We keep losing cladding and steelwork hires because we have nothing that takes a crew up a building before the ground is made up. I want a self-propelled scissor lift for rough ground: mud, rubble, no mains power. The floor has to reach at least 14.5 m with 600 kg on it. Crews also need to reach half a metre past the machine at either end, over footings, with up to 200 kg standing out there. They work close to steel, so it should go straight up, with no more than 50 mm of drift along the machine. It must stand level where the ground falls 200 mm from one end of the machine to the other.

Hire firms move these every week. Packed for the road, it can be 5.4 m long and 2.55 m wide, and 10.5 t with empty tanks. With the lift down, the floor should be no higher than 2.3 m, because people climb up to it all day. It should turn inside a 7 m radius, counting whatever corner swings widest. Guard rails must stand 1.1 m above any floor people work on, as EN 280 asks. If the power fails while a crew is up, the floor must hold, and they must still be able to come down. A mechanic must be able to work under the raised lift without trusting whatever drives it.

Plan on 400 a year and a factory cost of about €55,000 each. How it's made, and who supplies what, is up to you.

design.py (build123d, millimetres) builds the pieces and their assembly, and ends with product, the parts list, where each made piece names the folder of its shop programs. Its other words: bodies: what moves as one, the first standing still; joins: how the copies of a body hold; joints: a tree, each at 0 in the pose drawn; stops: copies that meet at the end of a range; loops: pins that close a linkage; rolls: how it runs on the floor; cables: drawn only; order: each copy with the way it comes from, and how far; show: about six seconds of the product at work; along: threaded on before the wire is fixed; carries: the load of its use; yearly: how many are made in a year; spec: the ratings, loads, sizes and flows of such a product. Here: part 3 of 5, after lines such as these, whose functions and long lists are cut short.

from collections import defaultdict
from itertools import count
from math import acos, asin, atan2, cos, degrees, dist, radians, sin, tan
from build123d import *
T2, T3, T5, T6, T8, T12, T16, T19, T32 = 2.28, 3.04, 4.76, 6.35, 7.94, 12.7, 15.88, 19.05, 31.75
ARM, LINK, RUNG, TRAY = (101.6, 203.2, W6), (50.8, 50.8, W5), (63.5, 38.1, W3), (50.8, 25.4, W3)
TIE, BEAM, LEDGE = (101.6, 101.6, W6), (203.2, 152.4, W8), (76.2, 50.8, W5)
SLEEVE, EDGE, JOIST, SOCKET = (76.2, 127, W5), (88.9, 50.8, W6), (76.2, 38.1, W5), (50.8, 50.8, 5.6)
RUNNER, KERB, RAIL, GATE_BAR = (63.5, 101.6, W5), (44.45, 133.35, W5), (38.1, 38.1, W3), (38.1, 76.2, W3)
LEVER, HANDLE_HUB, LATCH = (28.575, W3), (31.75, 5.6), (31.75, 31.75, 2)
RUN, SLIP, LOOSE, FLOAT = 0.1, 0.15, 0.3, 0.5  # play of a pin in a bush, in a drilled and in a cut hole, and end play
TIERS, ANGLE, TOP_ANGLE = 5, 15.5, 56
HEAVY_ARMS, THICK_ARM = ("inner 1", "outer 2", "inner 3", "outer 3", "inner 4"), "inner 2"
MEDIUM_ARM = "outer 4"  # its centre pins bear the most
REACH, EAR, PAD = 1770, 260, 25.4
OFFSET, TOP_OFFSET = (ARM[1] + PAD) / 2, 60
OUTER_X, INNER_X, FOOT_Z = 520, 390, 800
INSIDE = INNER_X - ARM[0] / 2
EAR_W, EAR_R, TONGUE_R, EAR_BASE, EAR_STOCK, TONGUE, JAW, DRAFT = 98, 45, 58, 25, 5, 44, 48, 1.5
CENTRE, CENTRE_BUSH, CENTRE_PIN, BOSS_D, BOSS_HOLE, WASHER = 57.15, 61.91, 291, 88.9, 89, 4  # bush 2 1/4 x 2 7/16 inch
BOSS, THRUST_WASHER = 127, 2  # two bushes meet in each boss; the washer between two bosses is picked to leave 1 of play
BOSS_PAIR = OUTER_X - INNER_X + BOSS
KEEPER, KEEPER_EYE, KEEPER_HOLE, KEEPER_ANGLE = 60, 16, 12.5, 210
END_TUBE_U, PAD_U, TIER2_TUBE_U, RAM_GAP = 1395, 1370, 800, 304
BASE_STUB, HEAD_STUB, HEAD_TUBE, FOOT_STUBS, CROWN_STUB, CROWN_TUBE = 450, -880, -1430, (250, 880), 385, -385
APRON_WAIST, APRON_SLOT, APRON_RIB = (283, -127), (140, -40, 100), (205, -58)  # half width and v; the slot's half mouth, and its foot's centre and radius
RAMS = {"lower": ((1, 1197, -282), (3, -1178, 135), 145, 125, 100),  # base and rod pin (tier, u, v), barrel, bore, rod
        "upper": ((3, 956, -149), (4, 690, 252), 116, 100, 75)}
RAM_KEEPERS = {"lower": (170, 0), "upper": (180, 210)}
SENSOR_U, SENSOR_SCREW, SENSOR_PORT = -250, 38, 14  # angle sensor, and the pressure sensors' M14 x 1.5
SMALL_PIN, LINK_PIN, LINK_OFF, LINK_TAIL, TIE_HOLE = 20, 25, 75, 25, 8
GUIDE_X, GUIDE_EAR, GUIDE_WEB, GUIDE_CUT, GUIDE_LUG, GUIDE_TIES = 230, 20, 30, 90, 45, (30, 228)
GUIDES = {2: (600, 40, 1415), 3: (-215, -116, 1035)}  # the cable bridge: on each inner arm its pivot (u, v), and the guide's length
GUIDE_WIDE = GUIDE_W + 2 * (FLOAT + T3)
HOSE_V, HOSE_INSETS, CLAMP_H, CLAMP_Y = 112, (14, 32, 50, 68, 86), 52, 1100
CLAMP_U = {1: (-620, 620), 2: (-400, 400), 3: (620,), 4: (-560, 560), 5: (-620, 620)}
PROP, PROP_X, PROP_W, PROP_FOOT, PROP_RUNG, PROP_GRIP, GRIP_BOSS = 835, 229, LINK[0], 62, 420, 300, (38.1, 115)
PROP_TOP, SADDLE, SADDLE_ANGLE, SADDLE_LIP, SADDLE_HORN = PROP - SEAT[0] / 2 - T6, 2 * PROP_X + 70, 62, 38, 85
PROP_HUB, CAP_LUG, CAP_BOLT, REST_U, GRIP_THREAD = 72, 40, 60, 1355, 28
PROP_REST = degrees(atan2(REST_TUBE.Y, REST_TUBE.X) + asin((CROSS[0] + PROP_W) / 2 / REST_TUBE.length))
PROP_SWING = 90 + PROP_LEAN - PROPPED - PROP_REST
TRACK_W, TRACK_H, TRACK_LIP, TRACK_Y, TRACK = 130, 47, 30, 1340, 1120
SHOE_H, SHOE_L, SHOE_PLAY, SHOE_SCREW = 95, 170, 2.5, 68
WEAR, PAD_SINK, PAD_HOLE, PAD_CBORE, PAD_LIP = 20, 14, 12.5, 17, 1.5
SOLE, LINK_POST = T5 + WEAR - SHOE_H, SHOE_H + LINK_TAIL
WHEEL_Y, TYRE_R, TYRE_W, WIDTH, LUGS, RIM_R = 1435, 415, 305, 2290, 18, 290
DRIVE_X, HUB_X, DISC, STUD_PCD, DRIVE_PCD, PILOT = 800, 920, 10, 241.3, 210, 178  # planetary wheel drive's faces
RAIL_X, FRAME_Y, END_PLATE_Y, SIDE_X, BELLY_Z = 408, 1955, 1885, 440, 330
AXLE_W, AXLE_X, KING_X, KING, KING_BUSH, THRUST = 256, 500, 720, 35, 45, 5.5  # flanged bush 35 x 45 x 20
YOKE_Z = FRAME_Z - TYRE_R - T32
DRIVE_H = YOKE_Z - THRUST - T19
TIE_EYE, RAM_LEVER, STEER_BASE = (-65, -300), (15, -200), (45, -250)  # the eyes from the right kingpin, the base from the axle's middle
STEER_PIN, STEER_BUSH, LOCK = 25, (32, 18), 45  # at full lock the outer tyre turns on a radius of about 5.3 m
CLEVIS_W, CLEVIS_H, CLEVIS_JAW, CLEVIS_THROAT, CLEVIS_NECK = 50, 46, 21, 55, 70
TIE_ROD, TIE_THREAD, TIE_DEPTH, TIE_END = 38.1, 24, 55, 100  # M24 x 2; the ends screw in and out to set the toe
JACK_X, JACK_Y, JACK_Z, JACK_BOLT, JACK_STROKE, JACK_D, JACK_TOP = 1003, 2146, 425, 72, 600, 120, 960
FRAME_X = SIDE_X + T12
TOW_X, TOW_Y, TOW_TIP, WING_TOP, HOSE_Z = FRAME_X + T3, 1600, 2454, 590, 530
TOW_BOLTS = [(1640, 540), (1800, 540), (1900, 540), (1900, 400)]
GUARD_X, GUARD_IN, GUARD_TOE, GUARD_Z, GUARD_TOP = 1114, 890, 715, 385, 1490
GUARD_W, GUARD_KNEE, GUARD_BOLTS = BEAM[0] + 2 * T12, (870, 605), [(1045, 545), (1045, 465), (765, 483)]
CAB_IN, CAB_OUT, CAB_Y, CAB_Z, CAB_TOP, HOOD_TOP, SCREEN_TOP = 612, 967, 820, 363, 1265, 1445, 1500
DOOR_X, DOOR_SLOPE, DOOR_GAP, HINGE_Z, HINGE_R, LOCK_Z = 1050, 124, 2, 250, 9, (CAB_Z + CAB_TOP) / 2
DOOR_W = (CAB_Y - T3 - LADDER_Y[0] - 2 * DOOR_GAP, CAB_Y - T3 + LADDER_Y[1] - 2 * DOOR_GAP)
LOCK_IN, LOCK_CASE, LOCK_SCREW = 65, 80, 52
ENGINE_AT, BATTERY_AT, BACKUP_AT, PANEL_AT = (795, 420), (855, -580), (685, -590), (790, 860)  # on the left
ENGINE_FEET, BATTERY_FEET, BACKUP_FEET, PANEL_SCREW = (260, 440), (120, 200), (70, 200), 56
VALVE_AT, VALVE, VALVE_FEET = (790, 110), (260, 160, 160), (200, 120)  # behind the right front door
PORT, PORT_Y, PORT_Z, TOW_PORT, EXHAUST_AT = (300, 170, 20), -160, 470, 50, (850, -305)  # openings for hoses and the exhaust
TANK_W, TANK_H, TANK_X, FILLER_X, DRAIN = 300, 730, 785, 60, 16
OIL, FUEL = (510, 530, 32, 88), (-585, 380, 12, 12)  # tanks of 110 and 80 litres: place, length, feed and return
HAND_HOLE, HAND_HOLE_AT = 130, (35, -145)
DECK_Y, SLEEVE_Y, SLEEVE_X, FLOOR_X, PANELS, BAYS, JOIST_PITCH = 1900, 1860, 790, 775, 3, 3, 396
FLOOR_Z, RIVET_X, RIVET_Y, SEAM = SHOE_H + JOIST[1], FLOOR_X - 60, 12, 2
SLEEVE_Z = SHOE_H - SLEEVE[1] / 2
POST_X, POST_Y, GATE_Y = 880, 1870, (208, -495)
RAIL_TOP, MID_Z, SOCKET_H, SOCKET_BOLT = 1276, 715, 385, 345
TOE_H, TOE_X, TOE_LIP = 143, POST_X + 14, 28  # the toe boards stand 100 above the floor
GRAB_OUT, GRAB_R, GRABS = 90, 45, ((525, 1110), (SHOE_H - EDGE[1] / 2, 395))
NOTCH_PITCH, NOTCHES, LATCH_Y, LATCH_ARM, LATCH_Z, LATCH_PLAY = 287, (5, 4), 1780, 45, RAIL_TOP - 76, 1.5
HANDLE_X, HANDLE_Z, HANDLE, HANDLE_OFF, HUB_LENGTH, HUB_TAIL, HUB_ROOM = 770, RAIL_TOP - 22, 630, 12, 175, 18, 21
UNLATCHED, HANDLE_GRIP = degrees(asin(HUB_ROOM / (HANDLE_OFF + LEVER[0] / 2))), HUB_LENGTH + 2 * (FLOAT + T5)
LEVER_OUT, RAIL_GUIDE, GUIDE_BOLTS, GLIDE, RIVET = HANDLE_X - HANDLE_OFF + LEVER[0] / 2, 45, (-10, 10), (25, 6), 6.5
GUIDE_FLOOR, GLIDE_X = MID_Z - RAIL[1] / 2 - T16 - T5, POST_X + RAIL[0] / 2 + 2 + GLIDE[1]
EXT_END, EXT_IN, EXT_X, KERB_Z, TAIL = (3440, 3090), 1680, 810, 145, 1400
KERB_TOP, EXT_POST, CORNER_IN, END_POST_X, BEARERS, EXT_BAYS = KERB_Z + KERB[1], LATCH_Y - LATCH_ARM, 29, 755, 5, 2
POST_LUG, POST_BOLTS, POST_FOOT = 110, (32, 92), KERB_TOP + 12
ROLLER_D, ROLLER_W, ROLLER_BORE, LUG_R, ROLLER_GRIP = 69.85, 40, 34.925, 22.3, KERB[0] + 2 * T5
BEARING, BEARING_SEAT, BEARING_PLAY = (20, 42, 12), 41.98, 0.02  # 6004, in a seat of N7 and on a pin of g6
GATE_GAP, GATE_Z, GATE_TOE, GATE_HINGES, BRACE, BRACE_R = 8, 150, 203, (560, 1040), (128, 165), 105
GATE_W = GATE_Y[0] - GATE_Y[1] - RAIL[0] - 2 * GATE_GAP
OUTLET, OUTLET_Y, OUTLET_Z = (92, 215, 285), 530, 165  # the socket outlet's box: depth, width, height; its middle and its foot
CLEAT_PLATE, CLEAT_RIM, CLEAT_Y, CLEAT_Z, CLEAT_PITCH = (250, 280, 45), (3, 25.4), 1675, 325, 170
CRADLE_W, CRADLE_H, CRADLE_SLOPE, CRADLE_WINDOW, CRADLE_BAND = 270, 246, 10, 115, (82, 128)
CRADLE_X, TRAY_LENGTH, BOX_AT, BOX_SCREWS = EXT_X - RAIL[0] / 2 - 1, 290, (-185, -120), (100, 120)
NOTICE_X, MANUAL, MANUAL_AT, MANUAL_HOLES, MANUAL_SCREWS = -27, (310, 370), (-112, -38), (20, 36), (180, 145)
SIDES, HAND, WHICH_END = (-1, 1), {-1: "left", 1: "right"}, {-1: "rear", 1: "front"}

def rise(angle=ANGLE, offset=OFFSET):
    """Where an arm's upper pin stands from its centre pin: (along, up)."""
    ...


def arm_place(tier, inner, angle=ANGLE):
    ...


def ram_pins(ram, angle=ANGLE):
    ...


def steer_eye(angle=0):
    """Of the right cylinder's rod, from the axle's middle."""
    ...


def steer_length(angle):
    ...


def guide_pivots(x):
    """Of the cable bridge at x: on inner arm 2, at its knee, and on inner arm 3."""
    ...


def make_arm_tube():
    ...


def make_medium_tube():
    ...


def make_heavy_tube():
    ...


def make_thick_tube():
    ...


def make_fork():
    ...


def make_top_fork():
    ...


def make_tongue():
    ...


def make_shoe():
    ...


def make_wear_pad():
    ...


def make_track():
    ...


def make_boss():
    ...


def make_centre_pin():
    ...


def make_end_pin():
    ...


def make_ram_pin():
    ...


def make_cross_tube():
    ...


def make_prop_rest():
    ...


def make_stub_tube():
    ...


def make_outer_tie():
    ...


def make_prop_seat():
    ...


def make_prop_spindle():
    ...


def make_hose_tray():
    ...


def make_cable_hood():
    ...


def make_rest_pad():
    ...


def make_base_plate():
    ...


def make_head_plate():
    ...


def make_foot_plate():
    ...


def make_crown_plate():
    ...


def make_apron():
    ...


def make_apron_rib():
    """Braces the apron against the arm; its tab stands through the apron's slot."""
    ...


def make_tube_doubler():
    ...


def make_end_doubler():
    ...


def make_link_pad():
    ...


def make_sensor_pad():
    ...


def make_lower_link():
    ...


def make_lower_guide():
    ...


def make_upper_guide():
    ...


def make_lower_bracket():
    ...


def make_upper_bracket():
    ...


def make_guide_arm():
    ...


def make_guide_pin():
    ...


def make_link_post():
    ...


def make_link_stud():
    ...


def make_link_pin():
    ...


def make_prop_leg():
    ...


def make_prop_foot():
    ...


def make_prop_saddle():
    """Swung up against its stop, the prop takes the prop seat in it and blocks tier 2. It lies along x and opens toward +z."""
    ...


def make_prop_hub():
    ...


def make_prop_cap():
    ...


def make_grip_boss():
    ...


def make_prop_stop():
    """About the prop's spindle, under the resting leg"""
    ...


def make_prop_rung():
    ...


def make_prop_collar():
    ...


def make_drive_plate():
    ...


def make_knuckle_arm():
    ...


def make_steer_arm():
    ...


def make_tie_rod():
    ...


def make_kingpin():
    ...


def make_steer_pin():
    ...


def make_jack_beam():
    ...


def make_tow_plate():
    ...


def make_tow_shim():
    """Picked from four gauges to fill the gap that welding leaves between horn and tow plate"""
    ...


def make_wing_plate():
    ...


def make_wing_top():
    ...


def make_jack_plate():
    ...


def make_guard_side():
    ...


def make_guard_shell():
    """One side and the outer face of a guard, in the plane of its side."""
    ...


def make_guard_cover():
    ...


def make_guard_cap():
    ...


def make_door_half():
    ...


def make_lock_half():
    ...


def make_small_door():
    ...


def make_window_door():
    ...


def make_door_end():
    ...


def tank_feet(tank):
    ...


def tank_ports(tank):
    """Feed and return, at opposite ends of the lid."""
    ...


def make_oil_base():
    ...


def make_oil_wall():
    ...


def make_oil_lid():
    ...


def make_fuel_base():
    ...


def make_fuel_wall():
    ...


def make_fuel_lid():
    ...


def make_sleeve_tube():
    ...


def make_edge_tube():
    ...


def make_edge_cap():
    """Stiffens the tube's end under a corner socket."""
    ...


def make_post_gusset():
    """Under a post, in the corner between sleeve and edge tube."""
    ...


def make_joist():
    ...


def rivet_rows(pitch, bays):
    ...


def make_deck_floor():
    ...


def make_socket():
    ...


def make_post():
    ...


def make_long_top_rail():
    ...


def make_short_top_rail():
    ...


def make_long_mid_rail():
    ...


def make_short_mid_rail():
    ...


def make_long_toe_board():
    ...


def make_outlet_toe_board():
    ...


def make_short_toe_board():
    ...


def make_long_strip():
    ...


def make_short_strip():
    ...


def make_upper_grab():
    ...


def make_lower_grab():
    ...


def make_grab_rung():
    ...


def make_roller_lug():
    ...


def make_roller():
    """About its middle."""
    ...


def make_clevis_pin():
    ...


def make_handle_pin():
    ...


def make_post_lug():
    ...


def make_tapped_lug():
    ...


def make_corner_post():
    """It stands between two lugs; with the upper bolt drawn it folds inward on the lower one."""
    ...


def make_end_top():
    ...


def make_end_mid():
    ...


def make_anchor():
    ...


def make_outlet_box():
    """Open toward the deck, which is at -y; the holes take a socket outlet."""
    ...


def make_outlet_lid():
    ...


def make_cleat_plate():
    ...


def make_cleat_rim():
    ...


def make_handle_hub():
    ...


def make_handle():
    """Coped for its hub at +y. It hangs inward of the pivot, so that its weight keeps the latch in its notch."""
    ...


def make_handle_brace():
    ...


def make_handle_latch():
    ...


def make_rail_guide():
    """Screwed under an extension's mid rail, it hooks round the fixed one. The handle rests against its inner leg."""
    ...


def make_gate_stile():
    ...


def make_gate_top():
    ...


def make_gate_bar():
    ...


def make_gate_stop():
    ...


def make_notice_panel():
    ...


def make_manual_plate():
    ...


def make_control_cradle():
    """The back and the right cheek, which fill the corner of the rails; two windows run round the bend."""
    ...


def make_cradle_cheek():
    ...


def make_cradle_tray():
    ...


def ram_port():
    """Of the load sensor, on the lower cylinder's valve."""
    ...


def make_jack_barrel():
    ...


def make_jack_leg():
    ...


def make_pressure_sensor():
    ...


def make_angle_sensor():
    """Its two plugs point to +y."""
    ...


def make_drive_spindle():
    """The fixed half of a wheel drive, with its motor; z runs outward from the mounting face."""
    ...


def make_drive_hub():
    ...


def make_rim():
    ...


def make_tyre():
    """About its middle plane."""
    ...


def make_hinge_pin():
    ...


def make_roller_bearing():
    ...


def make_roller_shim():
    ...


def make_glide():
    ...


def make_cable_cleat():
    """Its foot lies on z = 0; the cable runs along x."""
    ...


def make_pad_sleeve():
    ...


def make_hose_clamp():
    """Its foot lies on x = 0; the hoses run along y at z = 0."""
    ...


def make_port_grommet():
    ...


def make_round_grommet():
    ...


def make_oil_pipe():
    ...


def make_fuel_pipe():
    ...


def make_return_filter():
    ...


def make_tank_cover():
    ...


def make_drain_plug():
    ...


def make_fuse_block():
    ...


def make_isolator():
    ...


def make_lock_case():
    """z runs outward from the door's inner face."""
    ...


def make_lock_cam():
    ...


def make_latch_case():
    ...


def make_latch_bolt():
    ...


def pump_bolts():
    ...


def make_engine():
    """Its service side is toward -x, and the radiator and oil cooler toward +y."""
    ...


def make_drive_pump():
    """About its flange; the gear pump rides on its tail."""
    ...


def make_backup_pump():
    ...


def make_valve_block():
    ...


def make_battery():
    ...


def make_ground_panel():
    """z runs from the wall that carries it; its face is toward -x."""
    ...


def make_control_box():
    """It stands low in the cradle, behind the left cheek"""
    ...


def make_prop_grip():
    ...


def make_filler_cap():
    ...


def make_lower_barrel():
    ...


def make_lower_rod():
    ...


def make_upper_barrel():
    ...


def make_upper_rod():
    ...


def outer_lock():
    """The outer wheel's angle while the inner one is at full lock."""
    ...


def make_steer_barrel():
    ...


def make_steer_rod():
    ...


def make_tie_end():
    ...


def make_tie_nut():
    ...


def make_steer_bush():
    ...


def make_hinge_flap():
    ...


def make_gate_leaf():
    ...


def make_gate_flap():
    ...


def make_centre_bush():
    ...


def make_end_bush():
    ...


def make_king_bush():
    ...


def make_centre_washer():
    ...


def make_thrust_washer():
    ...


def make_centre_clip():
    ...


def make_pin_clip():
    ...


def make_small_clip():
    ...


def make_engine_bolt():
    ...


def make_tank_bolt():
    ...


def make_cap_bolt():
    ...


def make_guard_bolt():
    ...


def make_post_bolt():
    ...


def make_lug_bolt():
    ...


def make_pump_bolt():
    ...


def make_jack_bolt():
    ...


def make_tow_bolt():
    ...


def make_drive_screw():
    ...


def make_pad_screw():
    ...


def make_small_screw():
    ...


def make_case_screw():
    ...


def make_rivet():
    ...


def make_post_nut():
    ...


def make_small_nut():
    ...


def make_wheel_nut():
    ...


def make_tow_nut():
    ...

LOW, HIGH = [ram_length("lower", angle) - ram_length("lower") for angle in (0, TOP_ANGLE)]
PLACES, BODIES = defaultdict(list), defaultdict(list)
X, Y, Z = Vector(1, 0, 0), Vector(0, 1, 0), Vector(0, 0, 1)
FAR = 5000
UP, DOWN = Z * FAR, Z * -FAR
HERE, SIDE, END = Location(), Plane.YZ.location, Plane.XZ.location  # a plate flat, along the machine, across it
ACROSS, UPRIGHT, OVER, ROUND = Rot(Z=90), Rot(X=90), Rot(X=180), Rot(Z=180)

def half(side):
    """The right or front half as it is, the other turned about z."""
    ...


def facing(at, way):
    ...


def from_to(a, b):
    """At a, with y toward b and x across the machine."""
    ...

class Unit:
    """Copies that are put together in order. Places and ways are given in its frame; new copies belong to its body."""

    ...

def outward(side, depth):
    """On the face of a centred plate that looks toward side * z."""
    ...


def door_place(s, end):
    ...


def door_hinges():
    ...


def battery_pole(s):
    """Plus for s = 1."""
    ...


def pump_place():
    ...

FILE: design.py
def fill_cabinets(machine):
    def bolt_down(make, at, feet):
        machine.put_all(make, [Pos(*at, CAB_Z - T8) * foot * OVER for foot in GridLocations(*feet, 2, 2)], -Z)

    for s in SIDES:
        for x, wall in (SIDE_X, f"Side plate-{1 + (s > 0)}"), (CAB_IN, "Tank shell-1" if s > 0 else "Engine shell-1"):
            machine.put(make_port_grommet, Pos(s * x, PORT_Y, PORT_Z) * half(-s) * SIDE, [X * -s * (40 if x > SIDE_X else 200), UP], wall, join="glue")
    for make, s, (x, y), feet in ((make_engine, -1, ENGINE_AT, ENGINE_FEET), (make_backup_pump, -1, BACKUP_AT, BACKUP_FEET),
                                  (make_battery, -1, BATTERY_AT, BATTERY_FEET), (make_valve_block, 1, VALVE_AT, VALVE_FEET)):
        machine.put(make, Pos(s * x, y, CAB_Z), X * s)
        bolt_down(make_engine_bolt, (s * x, y), feet)
        if make is make_engine:
            pump, from_behind = machine.at(pump_place()), [Y * -430, X * -FAR]
            pump.put(make_drive_pump, HERE, from_behind)
            pump.put_all(make_pump_bolt, [at * Pos(Z=14) for at in pump_bolts()], from_behind)
    for s, make in zip(SIDES, (make_isolator, make_fuse_block)):
        machine.put(make, battery_pole(s), [Z * 30, Y * -s * 100, X * -FAR], "Battery-1", join="clamp")
    panel = machine.at(Pos(-PANEL_AT[0], T3 - CAB_Y, PANEL_AT[1]) * Rot(X=-90))
    panel.put(make_ground_panel, HERE, -X)
    panel.put_all(make_case_screw, [Pos(0, s * PANEL_SCREW, -T3) * OVER for s in SIDES], -Z)
    for sizes, *makes in ((OIL, make_oil_base, make_oil_wall, make_oil_lid, make_oil_pipe, make_return_filter),
                          (FUEL, make_fuel_base, make_fuel_wall, make_fuel_lid, make_fuel_pipe, make_fuel_pipe)):
        tank = machine.aside(Pos(TANK_X, sizes[0], CAB_Z + T12))
        base = tank.put(makes[0], Pos(Z=-T12 / 2), Z)
        wall = tank.put(makes[1], Pos(Z=TANK_H / 2), Z, base)
        other = tank.put(makes[1], Pos(Z=TANK_H / 2) * ROUND, Z, base, wall)
        lid = tank.put(makes[2], Pos(Z=TANK_H + T3 / 2), Z, wall, other)
        for make, at in (make_filler_cap, (FILLER_X, 0)), *zip(makes[3:], tank_ports(sizes)), *[(make_tank_cover, HAND_HOLE_AT)] * (sizes == OIL):
            tank.put(make, Pos(*at, TANK_H + T3), Z, lid)
        machine.take(tank, X)
        bolt_down(make_tank_bolt, (TANK_X, sizes[0]), tank_feet(sizes))
        machine.put(make_drain_plug, Pos(TANK_X, sizes[0], CAB_Z) * OVER, -Z)


def hang_door(machine, s, end):
    name, width = f"{HAND[s]} {WHICH_END[end]}", DOOR_W[end < 0]
    door = machine.aside(door_place(s, end), name + " door")
    edge = door.put(make_door_end, Pos(Y=T3 / 2) * END, Y)
    if end > 0:
        door.put(make_lock_half, Pos(Y=-0.75 * width), -Y, door.put(make_door_half, Pos(Y=-width / 4), -Y, edge))
    else:
        door.put(make_small_door if s > 0 else make_window_door, Pos(Y=-width / 2), -Y, edge)
    for at in door_hinges():
        door.put(make_hinge_flap, at, Y, edge)
    lock = door.at(Pos(DOOR_X - T2, LOCK_IN - width) * SIDE)
    cam = lock.at(body=name + " lock")
    pair = [lock.place(make_lock_case), cam.place(make_lock_cam)]
    lock.enter(pair, -Z)
    lock.put_all(make_small_screw, [Pos(0, y * LOCK_SCREW, T2) for y in SIDES], Z)
    machine.at(door.frame).take(door, [Y * 20, X * s * FAR])
    for at in door_hinges():
        leaf = f"Hinge leaf-{len(PLACES[make_hinge_pin]) + 1}"
        machine.put(make_hinge_pin, Pos(door.point(at.position)), [Z * 120, Y * end * 30, X * s * FAR], leaf, join="press")
    # the lock holds it shut; open, it swings freely
    door.joint("hinge", "chassis", Z, door_hinges()[0].position, range=[0, 90], after={cam.body: 90}, holds_by="hand")
    cam.joint("hinge", door.body, Z, range=[0, 90], holds_by=pair)

def build_outriggers(machine, end):
    half_machine = machine.at(half(end))
    beam, tows = half_machine.aside(Pos(Y=JACK_Y)), {}
    tube_ = beam.put(make_jack_beam, Pos(Z=BELLY_Z + BEAM[1] / 2) * ACROSS, Z)
    for s in SIDES:
        tow = tows[s] = beam.put(make_tow_plate, Pos(s * (TOW_X + T19 / 2), -JACK_Y) * SIDE, Z, tube_)
        wing = beam.at(half(s))
        wings = [wing.put(make_wing_plate, Pos(Y=y * (BEAM[0] + T12) / 2) * END, Y * y, tube_, tow) for y in SIDES]
        wing.put(make_wing_top, Pos((GUARD_TOE + TOW_X + T19) / 2, 0, WING_TOP - T12 / 2), Z, tow, *wings)
        wing.put(make_jack_plate, Pos(JACK_X, 0, JACK_Z + T19 / 2), Z, *wings)
    for s in SIDES:
        wing = beam.at(half(s))
        wing.put(make_round_grommet, facing((TOW_X, 0, HOSE_Z), -X), [X * -40, UP], tows[s], join="glue")
        jack = wing.at(Pos(JACK_X, 0, JACK_Z))
        leg = jack.at(body=f"{HAND[s * end]} {WHICH_END[end]} jack")
        pair = [jack.place(make_jack_barrel), leg.place(make_jack_leg)]
        jack.enter(pair, -Z)
        jack.put_all(make_jack_bolt, [Pos(Z=T19) * at for at in GridLocations(2 * JACK_BOLT, 2 * JACK_BOLT, 2, 2)], Z)
        jack.put(make_pressure_sensor, Pos(Z=JACK_TOP), Z)
        leg.joint("slide", "chassis", -Z, range=[0, JACK_STROKE], holds_by=pair)
        guard = wing.aside()
        shell = guard.put(make_guard_shell, END, Z)
        side = guard.put(make_guard_side, END * Pos(Z=(GUARD_W + T2) / 2), -Y, shell)
        guard.put(make_guard_cover, END, -X, shell, side)
        guard.put(make_guard_cap, Pos(Z=GUARD_TOP), Z, shell, side)
        wing.take(guard, Z)
        for y in SIDES:
            wing.put_all(make_guard_bolt, [facing((x, y * (GUARD_W / 2 + T2), z), Y * y) for x, z in GUARD_BOLTS], Y * y)
    half_machine.take(beam, Y)
    for s in SIDES:
        half_machine.put(make_tow_shim, Pos(X=s * (FRAME_X + T3 / 2)) * SIDE, -Z)
        half_machine.put_all(make_tow_bolt, [facing((s * (TOW_X + T19), y, z), X * s) for y, z in TOW_BOLTS], X * s)
        half_machine.put_all(make_tow_nut, [facing((s * SIDE_X, y, z), X * -s) for y, z in TOW_BOLTS], [X * -s * 60, DOWN])


def fit_drive(unit, name):
    """unit's frame: on the drive's mounting face, z outward."""
    wheel = unit.at(body=name)
    pair = [unit.place(make_drive_spindle), wheel.place(make_drive_hub)]
    unit.enter(pair, Z)
    unit.put_all(make_drive_screw, [Pos(Z=-T19) * at * OVER for at in PolarLocations(DRIVE_PCD / 2, 6, 30)], [Z * -215, DOWN])
    wheel.joint("hinge", unit.body, Z * unit.way(Z).X, holds_by=pair)
    return wheel


def steer_place(s):
    """Of a steering cylinder, in the axle's frame: at its base pin, which lies along x, with y toward the knuckle."""
    way = steer_eye() - STEER_BASE
    return Pos(s * STEER_BASE[0], STEER_BASE[1], DRIVE_H + T19 / 2) * Rot(Z=s * (degrees(atan2(way.Y, way.X)) - 90)) * Rot(Y=90)


def build_running_gear(machine):
    axle, eye_z = machine.at(Pos(0, WHEEL_Y, TYRE_R)), DRIVE_H + T19 / 2
    eye_x, wheels = KING_X + TIE_EYE[0], []

    def steer_bush(unit, s, at, z, mate):
        unit.put(make_steer_bush, Pos(s * at[0], at[1], z * eye_z - STEER_BUSH[1] / 2), Z * z, mate, join="press")

    def steer_pin(x, y, z, body, *out):
        seat = axle.at(facing((x, y, z * eye_z + CLEVIS_H / 2), -Z), body)
        seat.clipped_pin(make_steer_pin, make_pin_clip, CLEVIS_H, [Z * -60, *out], [Z * 10, *out])

    for s in SIDES:
        side = HAND[s]
        wheels.append(fit_drive(machine.at(Pos(s * DRIVE_X, -WHEEL_Y, TYRE_R) * half(s) * SIDE), side + " rear wheel"))
        steer_bush(axle, s, STEER_BASE, 1, "Steer bracket-1")
        base = axle.at(steer_place(s), side + " steer barrel")
        head = base.at(Pos(Y=steer_length(0)), "steer" if s > 0 else "left steer rod")
        pair = [base.place(make_steer_barrel), head.place(make_steer_rod)]
        base.enter(pair, Y)
        steer_pin(s * STEER_BASE[0], STEER_BASE[1], 1, base.body, Y * -200, UP)
        knuckle = axle.aside(Pos(X=s * KING_X), side + " knuckle")
        back = knuckle.put(make_drive_plate, Pos(X=s * (DRIVE_X - T19 / 2 - KING_X)) * SIDE, X)
        arms = [knuckle.put(make, Pos(Z=z * eye_z) * Rot(Y=180 * (s < 0)), Z * z, back) for z, make in zip(SIDES, (make_knuckle_arm, make_steer_arm))]
        for z, arm, eye in zip(SIDES, arms, (TIE_EYE, RAM_LEVER)):
            knuckle.put(make_king_bush, outward(z, 2 * (DRIVE_H + T19)), Z * z, arm, join="press")
            steer_bush(knuckle, s, eye, z, arm)
        knuckle.joint("hinge", "chassis", Z)
        wheels.append(fit_drive(knuckle.at(Pos(X=s * (DRIVE_X - KING_X)) * half(s) * SIDE), side + " front wheel"))
        axle.take(knuckle, X * s)
        for z in SIDES:
            axle.at(Pos(X=s * KING_X) * half(-s) * outward(z, 2 * (YOKE_Z + T32))).kept_pin(make_kingpin)
        steer_pin(s * steer_eye().X, steer_eye().Y, 1, head.body, X * s * FAR)
        stroke = [steer_length(a) - steer_length(0) for a in (-LOCK, outer_lock())]
        base.joint("hinge", "chassis")
        head.joint("slide", base.body, Y, **({"range": stroke, "holds_by": pair} if s > 0 else {}))
        head.loop(knuckle.body)
    tie = axle.aside(Pos(0, TIE_EYE[1], -eye_z), "tie rod")
    tie.put(make_tie_rod, HERE, X)
    for s in SIDES:
        end = tie.aside(Pos(X=s * eye_x) * Rot(Z=90 * s) * Rot(Y=90))
        end.put(make_tie_end, HERE, Y)
        end.put(make_tie_nut, facing((0, TIE_END, 0), -Y), Y)
        tie.take(end, X * s)
    axle.take(tie, [Y * -100, DOWN])
    tie.joint("hinge", "left knuckle", Z, (-eye_x, 0, 0))
    tie.loop("right knuckle", Z, (eye_x, 0, 0))
    for s in SIDES:
        steer_pin(s * eye_x, TIE_EYE[1], -1, tie.body, X * s * FAR)
    return wheels


def fit_wheel(machine, hub):
    wheel = machine.at(hub.frame, hub.body)
    wheel.enter([wheel.place(make_rim), wheel.place(make_tyre, Pos(Z=(WIDTH - TYRE_W) / 2 - DRIVE_X))], Z)
    wheel.put_all(make_wheel_nut, [Pos(Z=HUB_X - DRIVE_X + DISC) * at for at in PolarLocations(STUD_PCD / 2, 9)], Z)


def ear_place(x, end, offset=OFFSET):
    return Pos(x, end * REACH, end * offset) * (OVER if end < 0 else HERE) * SIDE


def arm_name(tier, inner):
    return f"{'inner' if inner else 'outer'} {tier}"


def hose_v(tier):
    """The hoses lie over the cross tubes, but under the arm of the cable bridge."""
    return -90 if tier == 2 else HOSE_V


def shoe_name(tier, inner, s):
    return f"{HAND[s]} shoe of {arm_name(tier, inner)}"


def build_arm(machine, tier, inner):
    """Two tubes with their ends, joined by cross tubes. Returns the unit, and its studs."""
    arm, x = machine.aside(arm_place(tier, inner), arm_name(tier, inner)), INNER_X if inner else OUTER_X
    tubes, lows, highs, bosses, doublers, studs = {}, {}, {}, {}, {}, {}
    sections = {THICK_ARM: make_thick_tube, MEDIUM_ARM: make_medium_tube, **dict.fromkeys(HEAVY_ARMS, make_heavy_tube)}
    top, section = tier == TIERS, sections.get(arm.body, make_arm_tube)
    for s in SIDES:
        one = arm.aside()
        tubes[s] = one.put(section, Pos(X=s * x), Z)
        lows[s] = one.put(make_fork if tier == 1 else make_tongue, ear_place(s * x, -1), -Y, tubes[s])
        highs[s] = one.put(make_top_fork if top else make_fork, ear_place(s * x, 1, TOP_OFFSET if top else OFFSET), Y, tubes[s])
        bosses[s] = one.put(make_boss, Pos(X=s * x - BOSS / 2) * SIDE, X, tubes[s])
        if not top:
            one.put(make_rest_pad, Pos(s * x, -PAD_U, OFFSET), Z, tubes[s])
        if tier == 2:
            for face in SIDES:
                doublers[s * face, s] = one.put(make_end_doubler, ear_place(s * x + face * (ARM[0] + T6) / 2, -1), X * face, tubes[s])
        if inner and tier == 4:
            one.put(make_tube_doubler, Pos(X=s * (x + (ARM[0] + T6) / 2)) * SIDE, X * s, tubes[s])
        if inner and tier in GUIDES:
            make, turn = (make_lower_bracket, OVER) if tier == 2 else (make_upper_bracket, HERE)
            pivot = one.at(Pos(s * GUIDE_X, *GUIDES[tier][:2]) * turn)
            beam = pivot.put(make_guide_arm, Pos(s * (INSIDE - GUIDE_X - LINK[0]) / 2, 0, GUIDE_LUG + LINK[1] / 2) * ACROSS, X * -s, tubes[s])
            pivot.put(make, HERE, -Z, beam)
        if (tier == 1 and inner) or (top and (s > 0 or not inner)):
            way, (u, v) = X * (-s if inner else s), (REACH / 2, TOP_OFFSET / 2) if top else (-REACH / 2, -OFFSET / 2)
            pad = one.put(make_link_pad, Pos(Vector(s * x, u, 0.6 * v) + way * (ARM[0] + T19) / 2) * SIDE, way, tubes[s])
            studs[s] = stud(one, make_link_stud, Vector(s * x, u, v) + way * (ARM[0] / 2 + LINK_OFF), way, pad)
        if inner and (s == (-1) ** tier or tier == 3):
            for u in CLAMP_U[tier]:
                at = Pos(s * INSIDE, u, hose_v(tier)) * half(s) * (OVER if hose_v(tier) < 0 else HERE)
                one.put(make_hose_clamp, at, X * -s, tubes[s])
        if inner and tier == 1 and s < 0:
            one.at(sensor_place()).put(make_sensor_pad, Pos(Z=-T12 / 2), Z, tubes[s])
        if s > 0:
            bridge_inner(arm, tier, tubes, highs, doublers) if inner else bridge_outer(arm, tier, lows, highs)
        arm.take(one, X * s)
    for s in SIDES:
        for face in SIDES:
            arm.put(make_centre_bush, facing((s * x + face * BOSS / 2, 0, 0), X * -face), [X * face * 80, UP], bosses[s], join="press")
        if tier > 1:
            arm.put(make_end_bush, ear_place(s * x, -1) * Pos(Z=-TONGUE / 2), X * s, lows[s], join="press")
    if inner and tier == 1:
        sensor = arm.at(sensor_place())
        sensor.put(make_angle_sensor, HERE, [Z * 40, UP])
        sensor.put_all(make_case_screw, [Pos(s * SENSOR_SCREW, 0, 4) for s in SIDES], [Z * 60, UP])
    return arm, studs


def sensor_place():
    """Of the angle sensor, inside the left tube of inner arm 1."""
    return Pos(T12 - INSIDE, SENSOR_U) * SIDE


def stud(unit, make, at, way, mate):
    seat = unit.at(facing(at, way))
    return seat, seat.put(make, HERE, Z, mate)


def bridge_outer(arm, tier, lows, highs):
    end, ears, offset = (-1, lows, OFFSET) if tier == 1 else (1, highs, TOP_OFFSET if tier == TIERS else OFFSET)
    arm.put(make_prop_seat if tier == 2 else make_outer_tie, Pos(0, end * REACH, end * offset) * ACROSS, X, *[ears[s] for s in SIDES])
    if tier > 2:
        arm.put(make_hose_tray, Pos(0, 130 - REACH, 38 - OFFSET) * ACROSS, X, *[lows[s] for s in SIDES])


def bridge_inner(arm, tier, tubes, highs, doublers):
    """Cross tubes, and the plates that carry the lift cylinders."""
    places = {1: [-END_TUBE_U], 2: [TIER2_TUBE_U], 3: [HEAD_TUBE, END_TUBE_U], 4: [-END_TUBE_U, CROWN_TUBE, END_TUBE_U]}.get(tier, [-END_TUBE_U, END_TUBE_U])
    cross = {u: arm.put(make_cross_tube, Pos(Y=u) * ACROSS, X, *tubes.values()) for u in places}
    if tier == 2:
        rest = arm.put(make_prop_rest, Pos(Y=-REST_U) * ACROSS, X, *[doublers[-1, s] for s in SIDES])
        arm.put(make_prop_stop, Pos(-PROP_X, -REACH, -OFFSET) * Rot(X=PROP_REST) * SIDE, -Y, rest)
    if tier == 4:
        arm.put(make_cable_hood, Pos(INSIDE, 155 - REACH, 22) * Rot(X=30), X, tubes[1])
    if tier == 1:
        plates = arm.aside()
        apron = plates.put(make_apron, HERE, X, *tubes.values())
        for s in SIDES:
            plates.put(make_apron_rib, Pos(Z=APRON_RIB[1]) * Rot(Y=180 * (s < 0)), X * s, apron, tubes[s])
        arm.take(plates, X)
        spindle = arm.put(make_prop_spindle, Pos(0, REACH, OFFSET) * ACROSS, X, *highs.values())
        for s in SIDES:
            arm.put(make_prop_collar, Pos(s * (PROP_X + (T19 + T12) / 2 + 1) - T12 / 2, REACH, OFFSET) * SIDE, X, spindle)
    for make, through, stubs in {1: [(make_base_plate, None, [BASE_STUB])], 4: [(make_crown_plate, CROWN_TUBE, [CROWN_STUB])],
                                 3: [(make_head_plate, HEAD_TUBE, [HEAD_STUB]), (make_foot_plate, None, FOOT_STUBS)]}.get(tier, []):
        for s in SIDES:
            cheek = arm.aside()
            mates = [cross[through]] if through else [apron] if tier == 1 else []
            cheek_plate = cheek.put(make, Pos(X=s * (RAM_GAP + T19) / 2) * SIDE, X, *mates)
            for u in stubs:
                cheek.put(make_stub_tube, Pos(s * (INSIDE + RAM_GAP / 2 + T19) / 2, u) * ACROSS, X * s, cheek_plate, tubes[s])
            arm.take(cheek, X)


def fit_prop(machine):
    prop, start = machine.aside(arm_place(2, True) * Pos(0, -REACH, -OFFSET) * Rot(X=PROP_REST), "prop"), PROP_FOOT + T12
    foot = prop.put(make_prop_foot, Pos(Y=PROP_FOOT + T12 / 2) * END, Y)
    legs = [prop.put(make_prop_leg, Pos(s * PROP_X, (start + PROP_TOP) / 2), Y, foot) for s in SIDES]
    prop.put(make_prop_rung, Pos(Y=PROP_RUNG) * ACROSS, Z, *legs)
    prop.put(make_prop_saddle, Pos(Y=PROP_TOP) * Rot(X=-90), Y, *legs)
    for s in SIDES:
        prop.put(make_prop_hub, Pos(X=s * PROP_X) * ROUND * SIDE, -Y, foot)
    grip = prop.at(facing((PROP_W / 2 + GRIP_BOSS[1] - PROP_X, PROP_GRIP, 0), X))
    grip.put(make_grip_boss, HERE, [Z * 5, UP], legs[0])
    grip.put(make_prop_grip, HERE, [Z * 30, UP])
    machine.take(prop, [Z * 100, Y * -FAR], turn={"at": prop.point(0, 0, 0), "axis": X, "angle": 90 - ANGLE - PROP_REST})
    hung = machine.at(prop.frame, prop.body)
    for s in SIDES:
        hung.put(make_prop_cap, Pos(X=s * PROP_X) * SIDE, -Y)
        hung.put_all(make_cap_bolt, [facing((s * PROP_X, -CAP_LUG, z * CAP_BOLT), -Y) for z in SIDES], -Y)
    prop.joint("hinge", "inner 2", range=[0, PROP_SWING], holds_by="hand")  # its weight keeps it on its rest or, past centre, on its stop


def guide_unit(tier, x):
    """A guide of the cable bridge, at the knee, with y toward its arm."""
    low, knee, high = guide_pivots(x)
    return Unit(f"{HAND[1 if x > 0 else -1]} {'lower' if tier == 2 else 'upper'} guide", from_to(knee, low if tier == 2 else high))


def fit_guide(machine, tier, s):
    guide, length = guide_unit(tier, s * GUIDE_X), GUIDES[tier][2]
    guide = machine.at(guide.frame, guide.body)
    if tier == 2:
        guide.put(make_lower_guide, Pos(Y=length / 2) * Rot(Y=180), -Y)
    else:
        guide.put(make_upper_guide, Pos(Y=length / 2), -Y)
        guide.loop(guide_unit(2, s).body)
    guide.joint("hinge", arm_name(tier, True), at=(0, length, 0))
    for y in (length, 0)[:tier - 1]:
        seat, out = guide.at(facing((-s * GUIDE_WIDE / 2, y, 0), X * s)), guide.way(Y) * -FAR
        seat.clipped_pin(make_guide_pin, make_small_clip, GUIDE_WIDE, [Z * -100, out], [Z * 10, out])


def fit_shoe(unit, name, at, top):
    """A shoe slid into its track, from the track's outer end."""
    shoe = unit.aside(Pos(at) * Rot(Y=180 * top), name)
    foot = shoe.put(make_shoe, SIDE, Z)
    shoe.put(make_end_bush, Pos(X=-TONGUE / 2) * SIDE, X, foot, join="press")
    shoe.put(make_wear_pad, Pos(Z=T5 - SHOE_H) * ACROSS * OVER, -Z)
    for make, z in (make_pad_sleeve, PAD_SINK), (make_pad_screw, PAD_SINK - PAD_LIP):
        shoe.put_all(make, [Pos(0, s * SHOE_SCREW, T5 - SHOE_H + z) * OVER for s in SIDES], -Z)
    unit.take(shoe, Y * (1 if at.Y > 0 else -1))
    return shoe


def pin_ears(machine, tier, inner, end):
    arm = machine.at(arm_place(tier, inner), arm_name(tier, inner))
    for s in SIDES:
        ear = ear_place(s * (INNER_X if inner else OUTER_X), end, TOP_OFFSET if (tier, end) == (TIERS, 1) else OFFSET)
        seat = arm.at(ear * Rot(Z=KEEPER_ANGLE) * outward(s, EAR_W))
        seat.kept_pin(make_end_pin, [Z * 110, Z * -250, seat.way(Z) * FAR] if tier == TIERS else Z)


def fit_link(machine, make, name, seat, far, way):
    """Slides a link on its stud; far is the other hole's (y, z). Returns the link at that hole."""
    seat, pin = seat
    near = seat.point(0, 0, (LINK[0] + FLOAT) / 2)
    end = Vector(near.X, *far)
    link = machine.at(from_to(near, end), name)
    link.put(make, Pos(Y=dist(near, end) / 2), way)
    link.joint("hinge", seat.body)
    machine.at(seat.frame, seat.body).clip(make_pin_clip, pin, LINK[0], [Z * 220, UP] if abs(near.X) < INSIDE else Z)
    return link.at(Pos(Y=dist(near, end)))


def pin_link(link, other, s, inset, pin_way, clip_way):
    """The pin goes in from the middle of the machine; its head lies inset from the link's centre."""
    link.loop(other)
    link.at(facing(X * -s * inset, X * s)).clipped_pin(make_link_pin, make_pin_clip, 2 * LINK[0] + FLOAT, pin_way, clip_way)

def fit_ram(machine, ram, makes):
    base, head = ram_pins(ram)
    barrel_ = machine.aside(from_to(base, head), ram + " barrel")
    rod_ = barrel_.at(Pos(Y=dist(base, head)), "lift" if ram == "lower" else "upper rod")
    pair = [barrel_.place(makes[0]), rod_.place(makes[1])]
    barrel_.enter(pair, Y)
    if ram == "lower":
        barrel_.at(ram_port()).put(make_pressure_sensor, HERE, [Z * 20, barrel_.way(Z) * FAR])
    machine.take(barrel_, barrel_.way(Y))
    barrel_.joint("hinge", arm_name(RAMS[ram][0][0], True))
    rod_.joint("slide", barrel_.body, Y, **({"range": [LOW, HIGH], "holds_by": pair} if ram == "lower" else {}))
    rod_.loop(arm_name(RAMS[ram][1][0], True))
    for (tier, u, v), angle in zip(RAMS[ram][:2], RAM_KEEPERS[ram]):
        arm = machine.at(arm_place(tier, True), arm_name(tier, True))
        arm.at(Pos(0, u, v) * SIDE * Rot(Z=angle) * outward(1 if tier % 2 else -1, RAM_GAP + 2 * T19)).kept_pin(make_ram_pin)


def build_stack(machine):
    for inner, x, y in (False, OUTER_X, -1), (True, INNER_X, 1):
        for s in SIDES:
            shoe = fit_shoe(machine, shoe_name(1, inner, s), Vector(s * x, y * rise()[0], FOOT_Z), False)
            shoe.joint("slide", "chassis", Y)
            if inner or s > 0:
                shoe.loop(arm_name(1, inner))
    studs = {}
    for tier in range(1, TIERS + 1):
        for inner in False, True:
            arm, studs[tier, inner] = build_arm(machine, tier, inner)
            machine.take(arm, arm.way(Y) if inner else Z)
            if inner:
                arm.joint("hinge", arm_name(tier, False))
                if tier > 1:
                    arm.loop(arm_name(tier - 1, True), at=(0, -REACH, -OFFSET))
            else:
                arm.joint("hinge", arm_name(tier - 1, False) if tier > 1 else shoe_name(1, False, -1), at=(-OUTER_X, -REACH, -OFFSET))
            pin_ears(machine, max(tier - 1, 1), inner, 1 if tier > 1 else -1)
        for s in SIDES:
            pivot = machine.at(arm_place(tier, False) * Pos(X=s * (OUTER_X + INNER_X) / 2) * half(s) * SIDE, arm_name(tier, False))
            pivot.put(make_thrust_washer, Pos(Z=-THRUST_WASHER / 2), Y)
            pin = pivot.put(make_centre_pin, HERE, Z if tier > 1 else [Z * -300, UP])
            for face in SIDES:
                seat = pivot.at(outward(face, BOSS_PAIR))
                seat.put(make_centre_washer, HERE, [Z * 20, UP])
                seat.clip(make_centre_clip, pin, WASHER, [Z * 15, UP])
        for s in SIDES:
            if tier == 1:
                link = fit_link(machine, make_lower_link, HAND[s] + " lower link", studs[1, True][-s], (0, FOOT_Z), [X * -s * 250, UP])
                pin_link(link, "chassis", s, (LINK[0] + FLOAT) / 2, [Z * -250, UP], [Z * 6, Y * -900, X * s * FAR])
            if tier in GUIDES:
                fit_guide(machine, tier, s)
        if tier == 2:
            fit_prop(machine)
        if tier == 3:
            fit_ram(machine, "lower", (make_lower_barrel, make_lower_rod))
        if tier == 4:
            fit_ram(machine, "upper", (make_upper_barrel, make_upper_rod))
    return studs[TIERS, False], studs[TIERS, True][1]


def railing(unit, posts, top, ends, foot):
    """Two posts, at y = ends, under a mitred top rail."""
    stand = [unit.put(make, Pos(0, y, (foot + RAIL_TOP) / 2) * half(-s) * UPRIGHT, Z) for s, make, y in zip(SIDES, posts, ends)]
    return stand, unit.put(top, Pos(0, sum(ends) / 2, RAIL_TOP - RAIL[1] / 2), Z, *stand)


def weld_anchor(unit, y, way, *mates):
    """A lanyard's anchor, in the corner above a mid rail."""
    unit.put(make_anchor, Pos(0, y + way * RAIL[0] / 2, MID_Z + RAIL[1] / 2) * half(way), X, *mates)


def weld_lugs(unit, at, angle, mate, way):
    for s in SIDES:
        unit.put(make_roller_lug, Pos(at) * SIDE * Rot(Z=angle) * Pos(Z=s * (KERB[0] + T5) / 2), way, mate)
    return unit.at(facing(at, X * (-1 if at.X > 0 else 1)))


def fit_roller(seat, way):
    roller = seat.aside()
    shell = roller.put(make_roller, HERE, Z)
    for s in SIDES:
        roller.put(make_roller_bearing, outward(s, ROLLER_W - 2 * BEARING[2]), Z * s, shell, join="press")
    seat.take(roller, [Z * 0.1, way])
    seat.put_all(make_roller_shim, [outward(s, ROLLER_W + 0.2) for s in SIDES], [Z * 0.02, way])
    seat.at(Pos(Z=-ROLLER_GRIP / 2)).clipped_pin(make_clevis_pin, make_small_clip, ROLLER_GRIP, clip_way=[Z * 8, way])


def fit_toe_plates(deck, toe):
    """On the right front toe board: the box for a socket outlet, and the plate whose cleats hold the control cable."""
    depth, _, height = OUTLET
    box = deck.put(make_outlet_box, Pos(TOE_X, OUTLET_Y, OUTLET_Z + height / 2) * Rot(Z=-90), X, toe)
    deck.put(make_outlet_lid, Pos(TOE_X + depth / 2, OUTLET_Y, OUTLET_Z + height + T3 / 2) * ACROSS, Z, box)
    board = deck.at(Pos(TOE_X, CLEAT_Y, SHOE_H) * SIDE)
    back = board.put(make_cleat_plate, Pos(Z=T3 / 2), Z, toe)
    board.put(make_cleat_rim, Pos(Z=T3 + CLEAT_RIM[1] / 2), Z, back)
    for s in SIDES:
        board.put(make_cable_cleat, Pos(s * CLEAT_PITCH / 2, CLEAT_Z - SHOE_H) * OVER, Y, back)


def build_deck(deck):
    rollers, first, link_x = [], -PANELS * BAYS * JOIST_PITCH / 2, OUTER_X + ARM[0] / 2 + LINK_OFF - FLOAT - LINK[0] / 2
    edge_x = SLEEVE_X + (SLEEVE[0] + EDGE[0]) / 2
    sleeves = [deck.put(make_sleeve_tube, Pos(-SLEEVE_X, 0, SLEEVE_Z), Z)]
    *joists, middle = [deck.put(make_joist, Pos(0, y, SHOE_H + JOIST[1] / 2) * ACROSS, Z, *sleeves)
                       for y in [first + n * JOIST_PITCH for n in range(PANELS * BAYS + 1)] + [0]]
    sleeves.append(deck.put(make_sleeve_tube, Pos(SLEEVE_X, 0, SLEEVE_Z), -Z, *joists, middle))
    for s, sleeve in zip(SIDES, sleeves):
        edge = deck.put(make_edge_tube, Pos(s * edge_x, 0, SHOE_H - EDGE[1] / 2), X * s, sleeve)
        deck.put(make_track, Pos(s * OUTER_X, TRACK_Y, SHOE_H) * OVER, -Z, *joists[-3:])
        deck.put(make_track, Pos(s * INNER_X, -TRACK_Y, SHOE_H) * OVER, -Z, *joists[:3])
        deck.put(make_link_post, Pos(s * link_x, 0, SHOE_H - LINK_POST / 2) * Rot(X=-90), -Z, middle)
        for end, gate_y, board in zip((1, -1), GATE_Y, (make_outlet_toe_board if s > 0 else make_long_toe_board, make_short_toe_board)):
            for y in gate_y, end * (SLEEVE_Y - T6):
                deck.put(make_post_gusset, Pos(s * (edge_x - EDGE[0] / 2), y, SHOE_H - EDGE[1]) * half(s) * END, X * s, edge, sleeve)
            deck.put(make_edge_cap, Pos(s * edge_x, end * (DECK_Y + T6 / 2), SHOE_H - EDGE[1] / 2) * END, Y * end, edge)
            pair = [deck.put(make_socket, Pos(s * POST_X, y, SHOE_H + SOCKET_H / 2) * UPRIGHT, Z, edge) for y in (gate_y, end * POST_Y)]
            toe = deck.put(board, Pos(s * TOE_X, (gate_y + end * POST_Y) / 2, SHOE_H) * half(s), Z, edge, *pair)
            if s == end == 1:
                fit_toe_plates(deck, toe)
            grab = deck.at(Pos(s * (POST_X + SOCKET[0] / 2), gate_y, GRABS[1][0]) * half(s))
            rung = grab.put(make_grab_rung, Pos(Z=(GRABS[1][1] - GRABS[1][0]) / 2), X, pair[0])
            grab.put(make_lower_grab, HERE, X, edge, pair[0], rung)
            at = Vector(s * SLEEVE_X, end * (SLEEVE_Y + 42), SLEEVE_Z - SLEEVE[1] / 2 - LUG_R)
            rollers.append(weld_lugs(deck, at, 90 + 90 * end, sleeve, -Z))
    deck.put(make_link_post, Pos(LINK_OFF + 1.5 * LINK[0] + 2 * FLOAT - INSIDE, 0, SHOE_H - LINK_POST / 2) * Rot(X=-90), -Z, middle)
    for seat in rollers:
        fit_roller(seat, DOWN)
    lay_floor(deck.at(Pos(0, first, FLOOR_Z)), make_deck_floor, JOIST_PITCH, BAYS, joists, Z)


def lay_floor(unit, make, pitch, bays, beams, way):
    """unit's frame: on top of the first beam."""
    for n in range(len(beams) - 1 - bays, -1, -bays):
        panel, rows = unit.at(Pos(Y=(n + bays / 2) * pitch)), zip(rivet_rows(pitch, bays), beams[n:])
        panel.put(make, HERE, way)
        panel.enter([panel.place(make_rivet, Pos(x * RIVET_X, y, T5), beam, join="crimp") for y, beam in rows for x in (-1, 0, 1)], way)


def build_side_rails(deck, s):
    strips, gate_posts = {}, []
    for end, gate_y, top, mid, strip in ((1, GATE_Y[0], make_long_top_rail, make_long_mid_rail, make_long_strip),
                                         (-1, GATE_Y[1], make_short_top_rail, make_short_mid_rail, make_short_strip)):
        rail, ends = deck.aside(Pos(X=s * POST_X) * half(end)), (end * gate_y, POST_Y)
        posts, top_rail = railing(rail, [make_post] * 2, top, ends, SHOE_H)
        mid_rail = rail.put(mid, Pos(0, sum(ends) / 2, MID_Z), X, *posts)
        for way, y, post in zip((1, -1), ends, posts):
            weld_anchor(rail, y, way, post, mid_rail)
        strips[end] = rail.put(strip, Pos(X=-10 * s * end) * SIDE, X, top_rail)  # in stitches, so that the rail stays straight
        rail.put(make_upper_grab, Pos(s * end * RAIL[0] / 2, ends[0], GRABS[0][0]) * half(s * end), X * s * end, posts[0])
        deck.take(rail, Z)
        gate_posts.append(posts[0])
        for make, way in (make_post_bolt, X * s), (make_post_nut, X * -s):
            deck.put_all(make, [facing(Vector(s * POST_X, end * y, SHOE_H + SOCKET_BOLT) + way * SOCKET[0] / 2, way) for y in ends], way)
    return strips, gate_posts[s < 0]


def hang_gate(deck, s, post):
    name = HAND[s]
    place = Pos(s * POST_X, sum(GATE_Y) / 2) * half(s)
    gate, y = deck.aside(place, name + " gate"), (GATE_W - RAIL[0]) / 2
    stiles, _ = railing(gate, [make_gate_stile] * 2, make_gate_top, (-y, y), GATE_Z)
    bars = [gate.put(make_gate_bar, Pos(Z=z), X, *stiles) for z in (GATE_TOE, MID_Z)]
    gate.put(make_gate_stop, Pos(-(RAIL[0] + T5) / 2, -GATE_W / 2, MID_Z) * SIDE, -X, stiles[0])
    hung, pivot = deck.at(place, gate.body), (-RAIL[0] / 2 - HINGE_R, (GATE_W + GATE_GAP) / 2)
    hung.take(gate, Z)
    for z in GATE_HINGES:
        at = Pos(*pivot, z) * ACROSS
        pair = [hung.at(body="deck").place(make_gate_flap, at, post), hung.place(make_gate_leaf, at, stiles[1])]
        hung.enter(pair, [X * -100, UP])
    case = hung.at(Pos(RAIL[0] / 2, -GATE_W / 2, MID_Z) * SIDE)
    slider = case.at(body=name + " gate latch")
    latch = [case.place(make_latch_case, HERE, bars[1]), slider.place(make_latch_bolt)]
    case.enter(latch, Z)
    gate.joint("hinge", "deck", -Z, pivot, range=[0, 90], after={slider.body: 33}, holds_by=pair)
    slider.joint("slide", gate.body, range=[0, 33], holds_by=latch)


def post_feet(unit, ends, ways):
    """On the beam under each post of a folding rail; z runs toward the bolts' heads."""
    return [unit.at(Pos(0, y, KERB_TOP) * half(-way) * END) for y, way in zip(ends, ways)]


def weld_post_lugs(feet, beam):
    for foot in feet:
        for make, s in (make_post_lug, 1), (make_tapped_lug, -1):
            foot.put(make, Pos(Z=s * (RAIL[0] + FLOAT + T8) / 2), Y, beam)


def stand_rail(ext, rail, feet, way):
    ext.take(rail, Z)
    for foot in feet:
        foot.put_all(make_lug_bolt, [Pos(0, z, (RAIL[0] + FLOAT) / 2 + T8) for z in POST_BOLTS], way)


def cradle_place():
    """Of the control cradle's top corner, on the front extension."""
    return Pos(CRADLE_X, EXT_END[0] - CORNER_IN - RAIL[0] / 2, RAIL_TOP)


def tray_place():
    return cradle_place() * Pos(Z=-CRADLE_H) * Rot(X=CRADLE_SLOPE)


def build_end_rail(ext, end, corner, feet):
    rail = ext.aside()
    posts, top_rail = railing(rail.at(Pos(Y=corner) * ACROSS), [make_corner_post] * 2, make_end_top, (-END_POST_X, END_POST_X), POST_FOOT)
    mid_rail = rail.put(make_end_mid, Pos(0, corner, MID_Z) * ACROSS, Y, *posts)
    if end > 0:
        panel, cradle, tray = rail.at(Pos(NOTICE_X, corner, (RAIL_TOP - RAIL[1] / 2 + MID_Z) / 2) * END), rail.at(cradle_place()), rail.at(tray_place())
        panel.put(make_notice_panel, HERE, Z, top_rail, mid_rail)
        back = cradle.put(make_control_cradle, HERE, -Y, top_rail)
        cheek = cradle.put(make_cradle_cheek, Pos(X=-CRADLE_W - T3 / 2) * SIDE, -Y, back)
        tray.put(make_cradle_tray, Pos(Z=-T3 / 2), -Y, back, cheek)
        tray.put(make_control_box, Pos(BOX_AT), -Y)
        tray.put_all(make_case_screw, [Pos(*BOX_AT, -T3) * at * OVER for at in GridLocations(*BOX_SCREWS, 2, 2)], -Z)
        panel.put(make_manual_plate, Pos(*MANUAL_AT, (T2 + T3) / 2), Z)
        screws = [Pos(MANUAL_AT) * Pos(MANUAL_HOLES) * at for at in GridLocations(*MANUAL_SCREWS, 2, 2)]
        panel.put_all(make_case_screw, [at * Pos(Z=T2 / 2 + T3) for at in screws], Z)
        panel.put_all(make_small_nut, [at * outward(-1, T2) for at in screws], -Z)
    stand_rail(ext, rail, feet, [Z * 70, Y * -end * FAR])


def hub_place(s):
    """The middle of a handle's pivot, with x outward."""
    return Pos(s * HANDLE_X, LATCH_Y - HUB_TAIL + HUB_LENGTH / 2, HANDLE_Z) * half(s)


def fit_rail_guide(ext, s):
    guide, out = ext.aside(Pos(Y=LATCH_Y) * half(s)), ext.way(X * s) * FAR
    guide.put(make_rail_guide, HERE, Z)
    guide.put(make_glide, facing((GLIDE_X, 0, MID_Z), -X), [X * -20, UP])
    ext.take(guide, [Z * -130, out])
    ext.put_all(make_guard_bolt, [Pos(s * (EXT_X + x), LATCH_Y, GUIDE_FLOOR) * OVER for x in GUIDE_BOLTS], [Z * -40, out])


def fit_handle(ext, s, end):
    """It swings inward, which draws its latch down out of the notch. Returns the latch, and the move that frees the extension."""
    handle, x = ext.aside(body=f"{HAND[s * end]} {WHICH_END[end]} handle"), s * (HANDLE_X - HANDLE_OFF)
    hub = handle.put(make_handle_hub, hub_place(s), Z)
    lever = handle.put(make_handle, Pos(x, LATCH_Y, HANDLE_Z - HANDLE / 2) * half(s) * UPRIGHT, -Z, hub)
    handle.put(make_handle_brace, Pos(x, LATCH_Y + LEVER[0] / 2, HANDLE_Z - HANDLE_HUB[0] / 2), Y, hub, lever)
    latch = handle.put(make_handle_latch, Pos(s * (POST_X + RAIL[0] / 2 + LEVER_OUT) / 2, LATCH_Y, LATCH_Z) * ACROSS, X * s, lever)
    ext.take(handle, [X * -s * 200, UP])
    seat = ext.at(facing(hub_place(s).position - Y * HANDLE_GRIP / 2, Y))
    seat.clipped_pin(make_handle_pin, make_small_clip, HANDLE_GRIP, [Z * -210, UP], [Z * 8, UP])
    handle.joint("hinge", ext.body, Y * s, hub_place(s).position, range=[0, UNLATCHED], holds_by="hand")  # let go, it falls back and latches
    return latch, {handle.body: UNLATCHED}
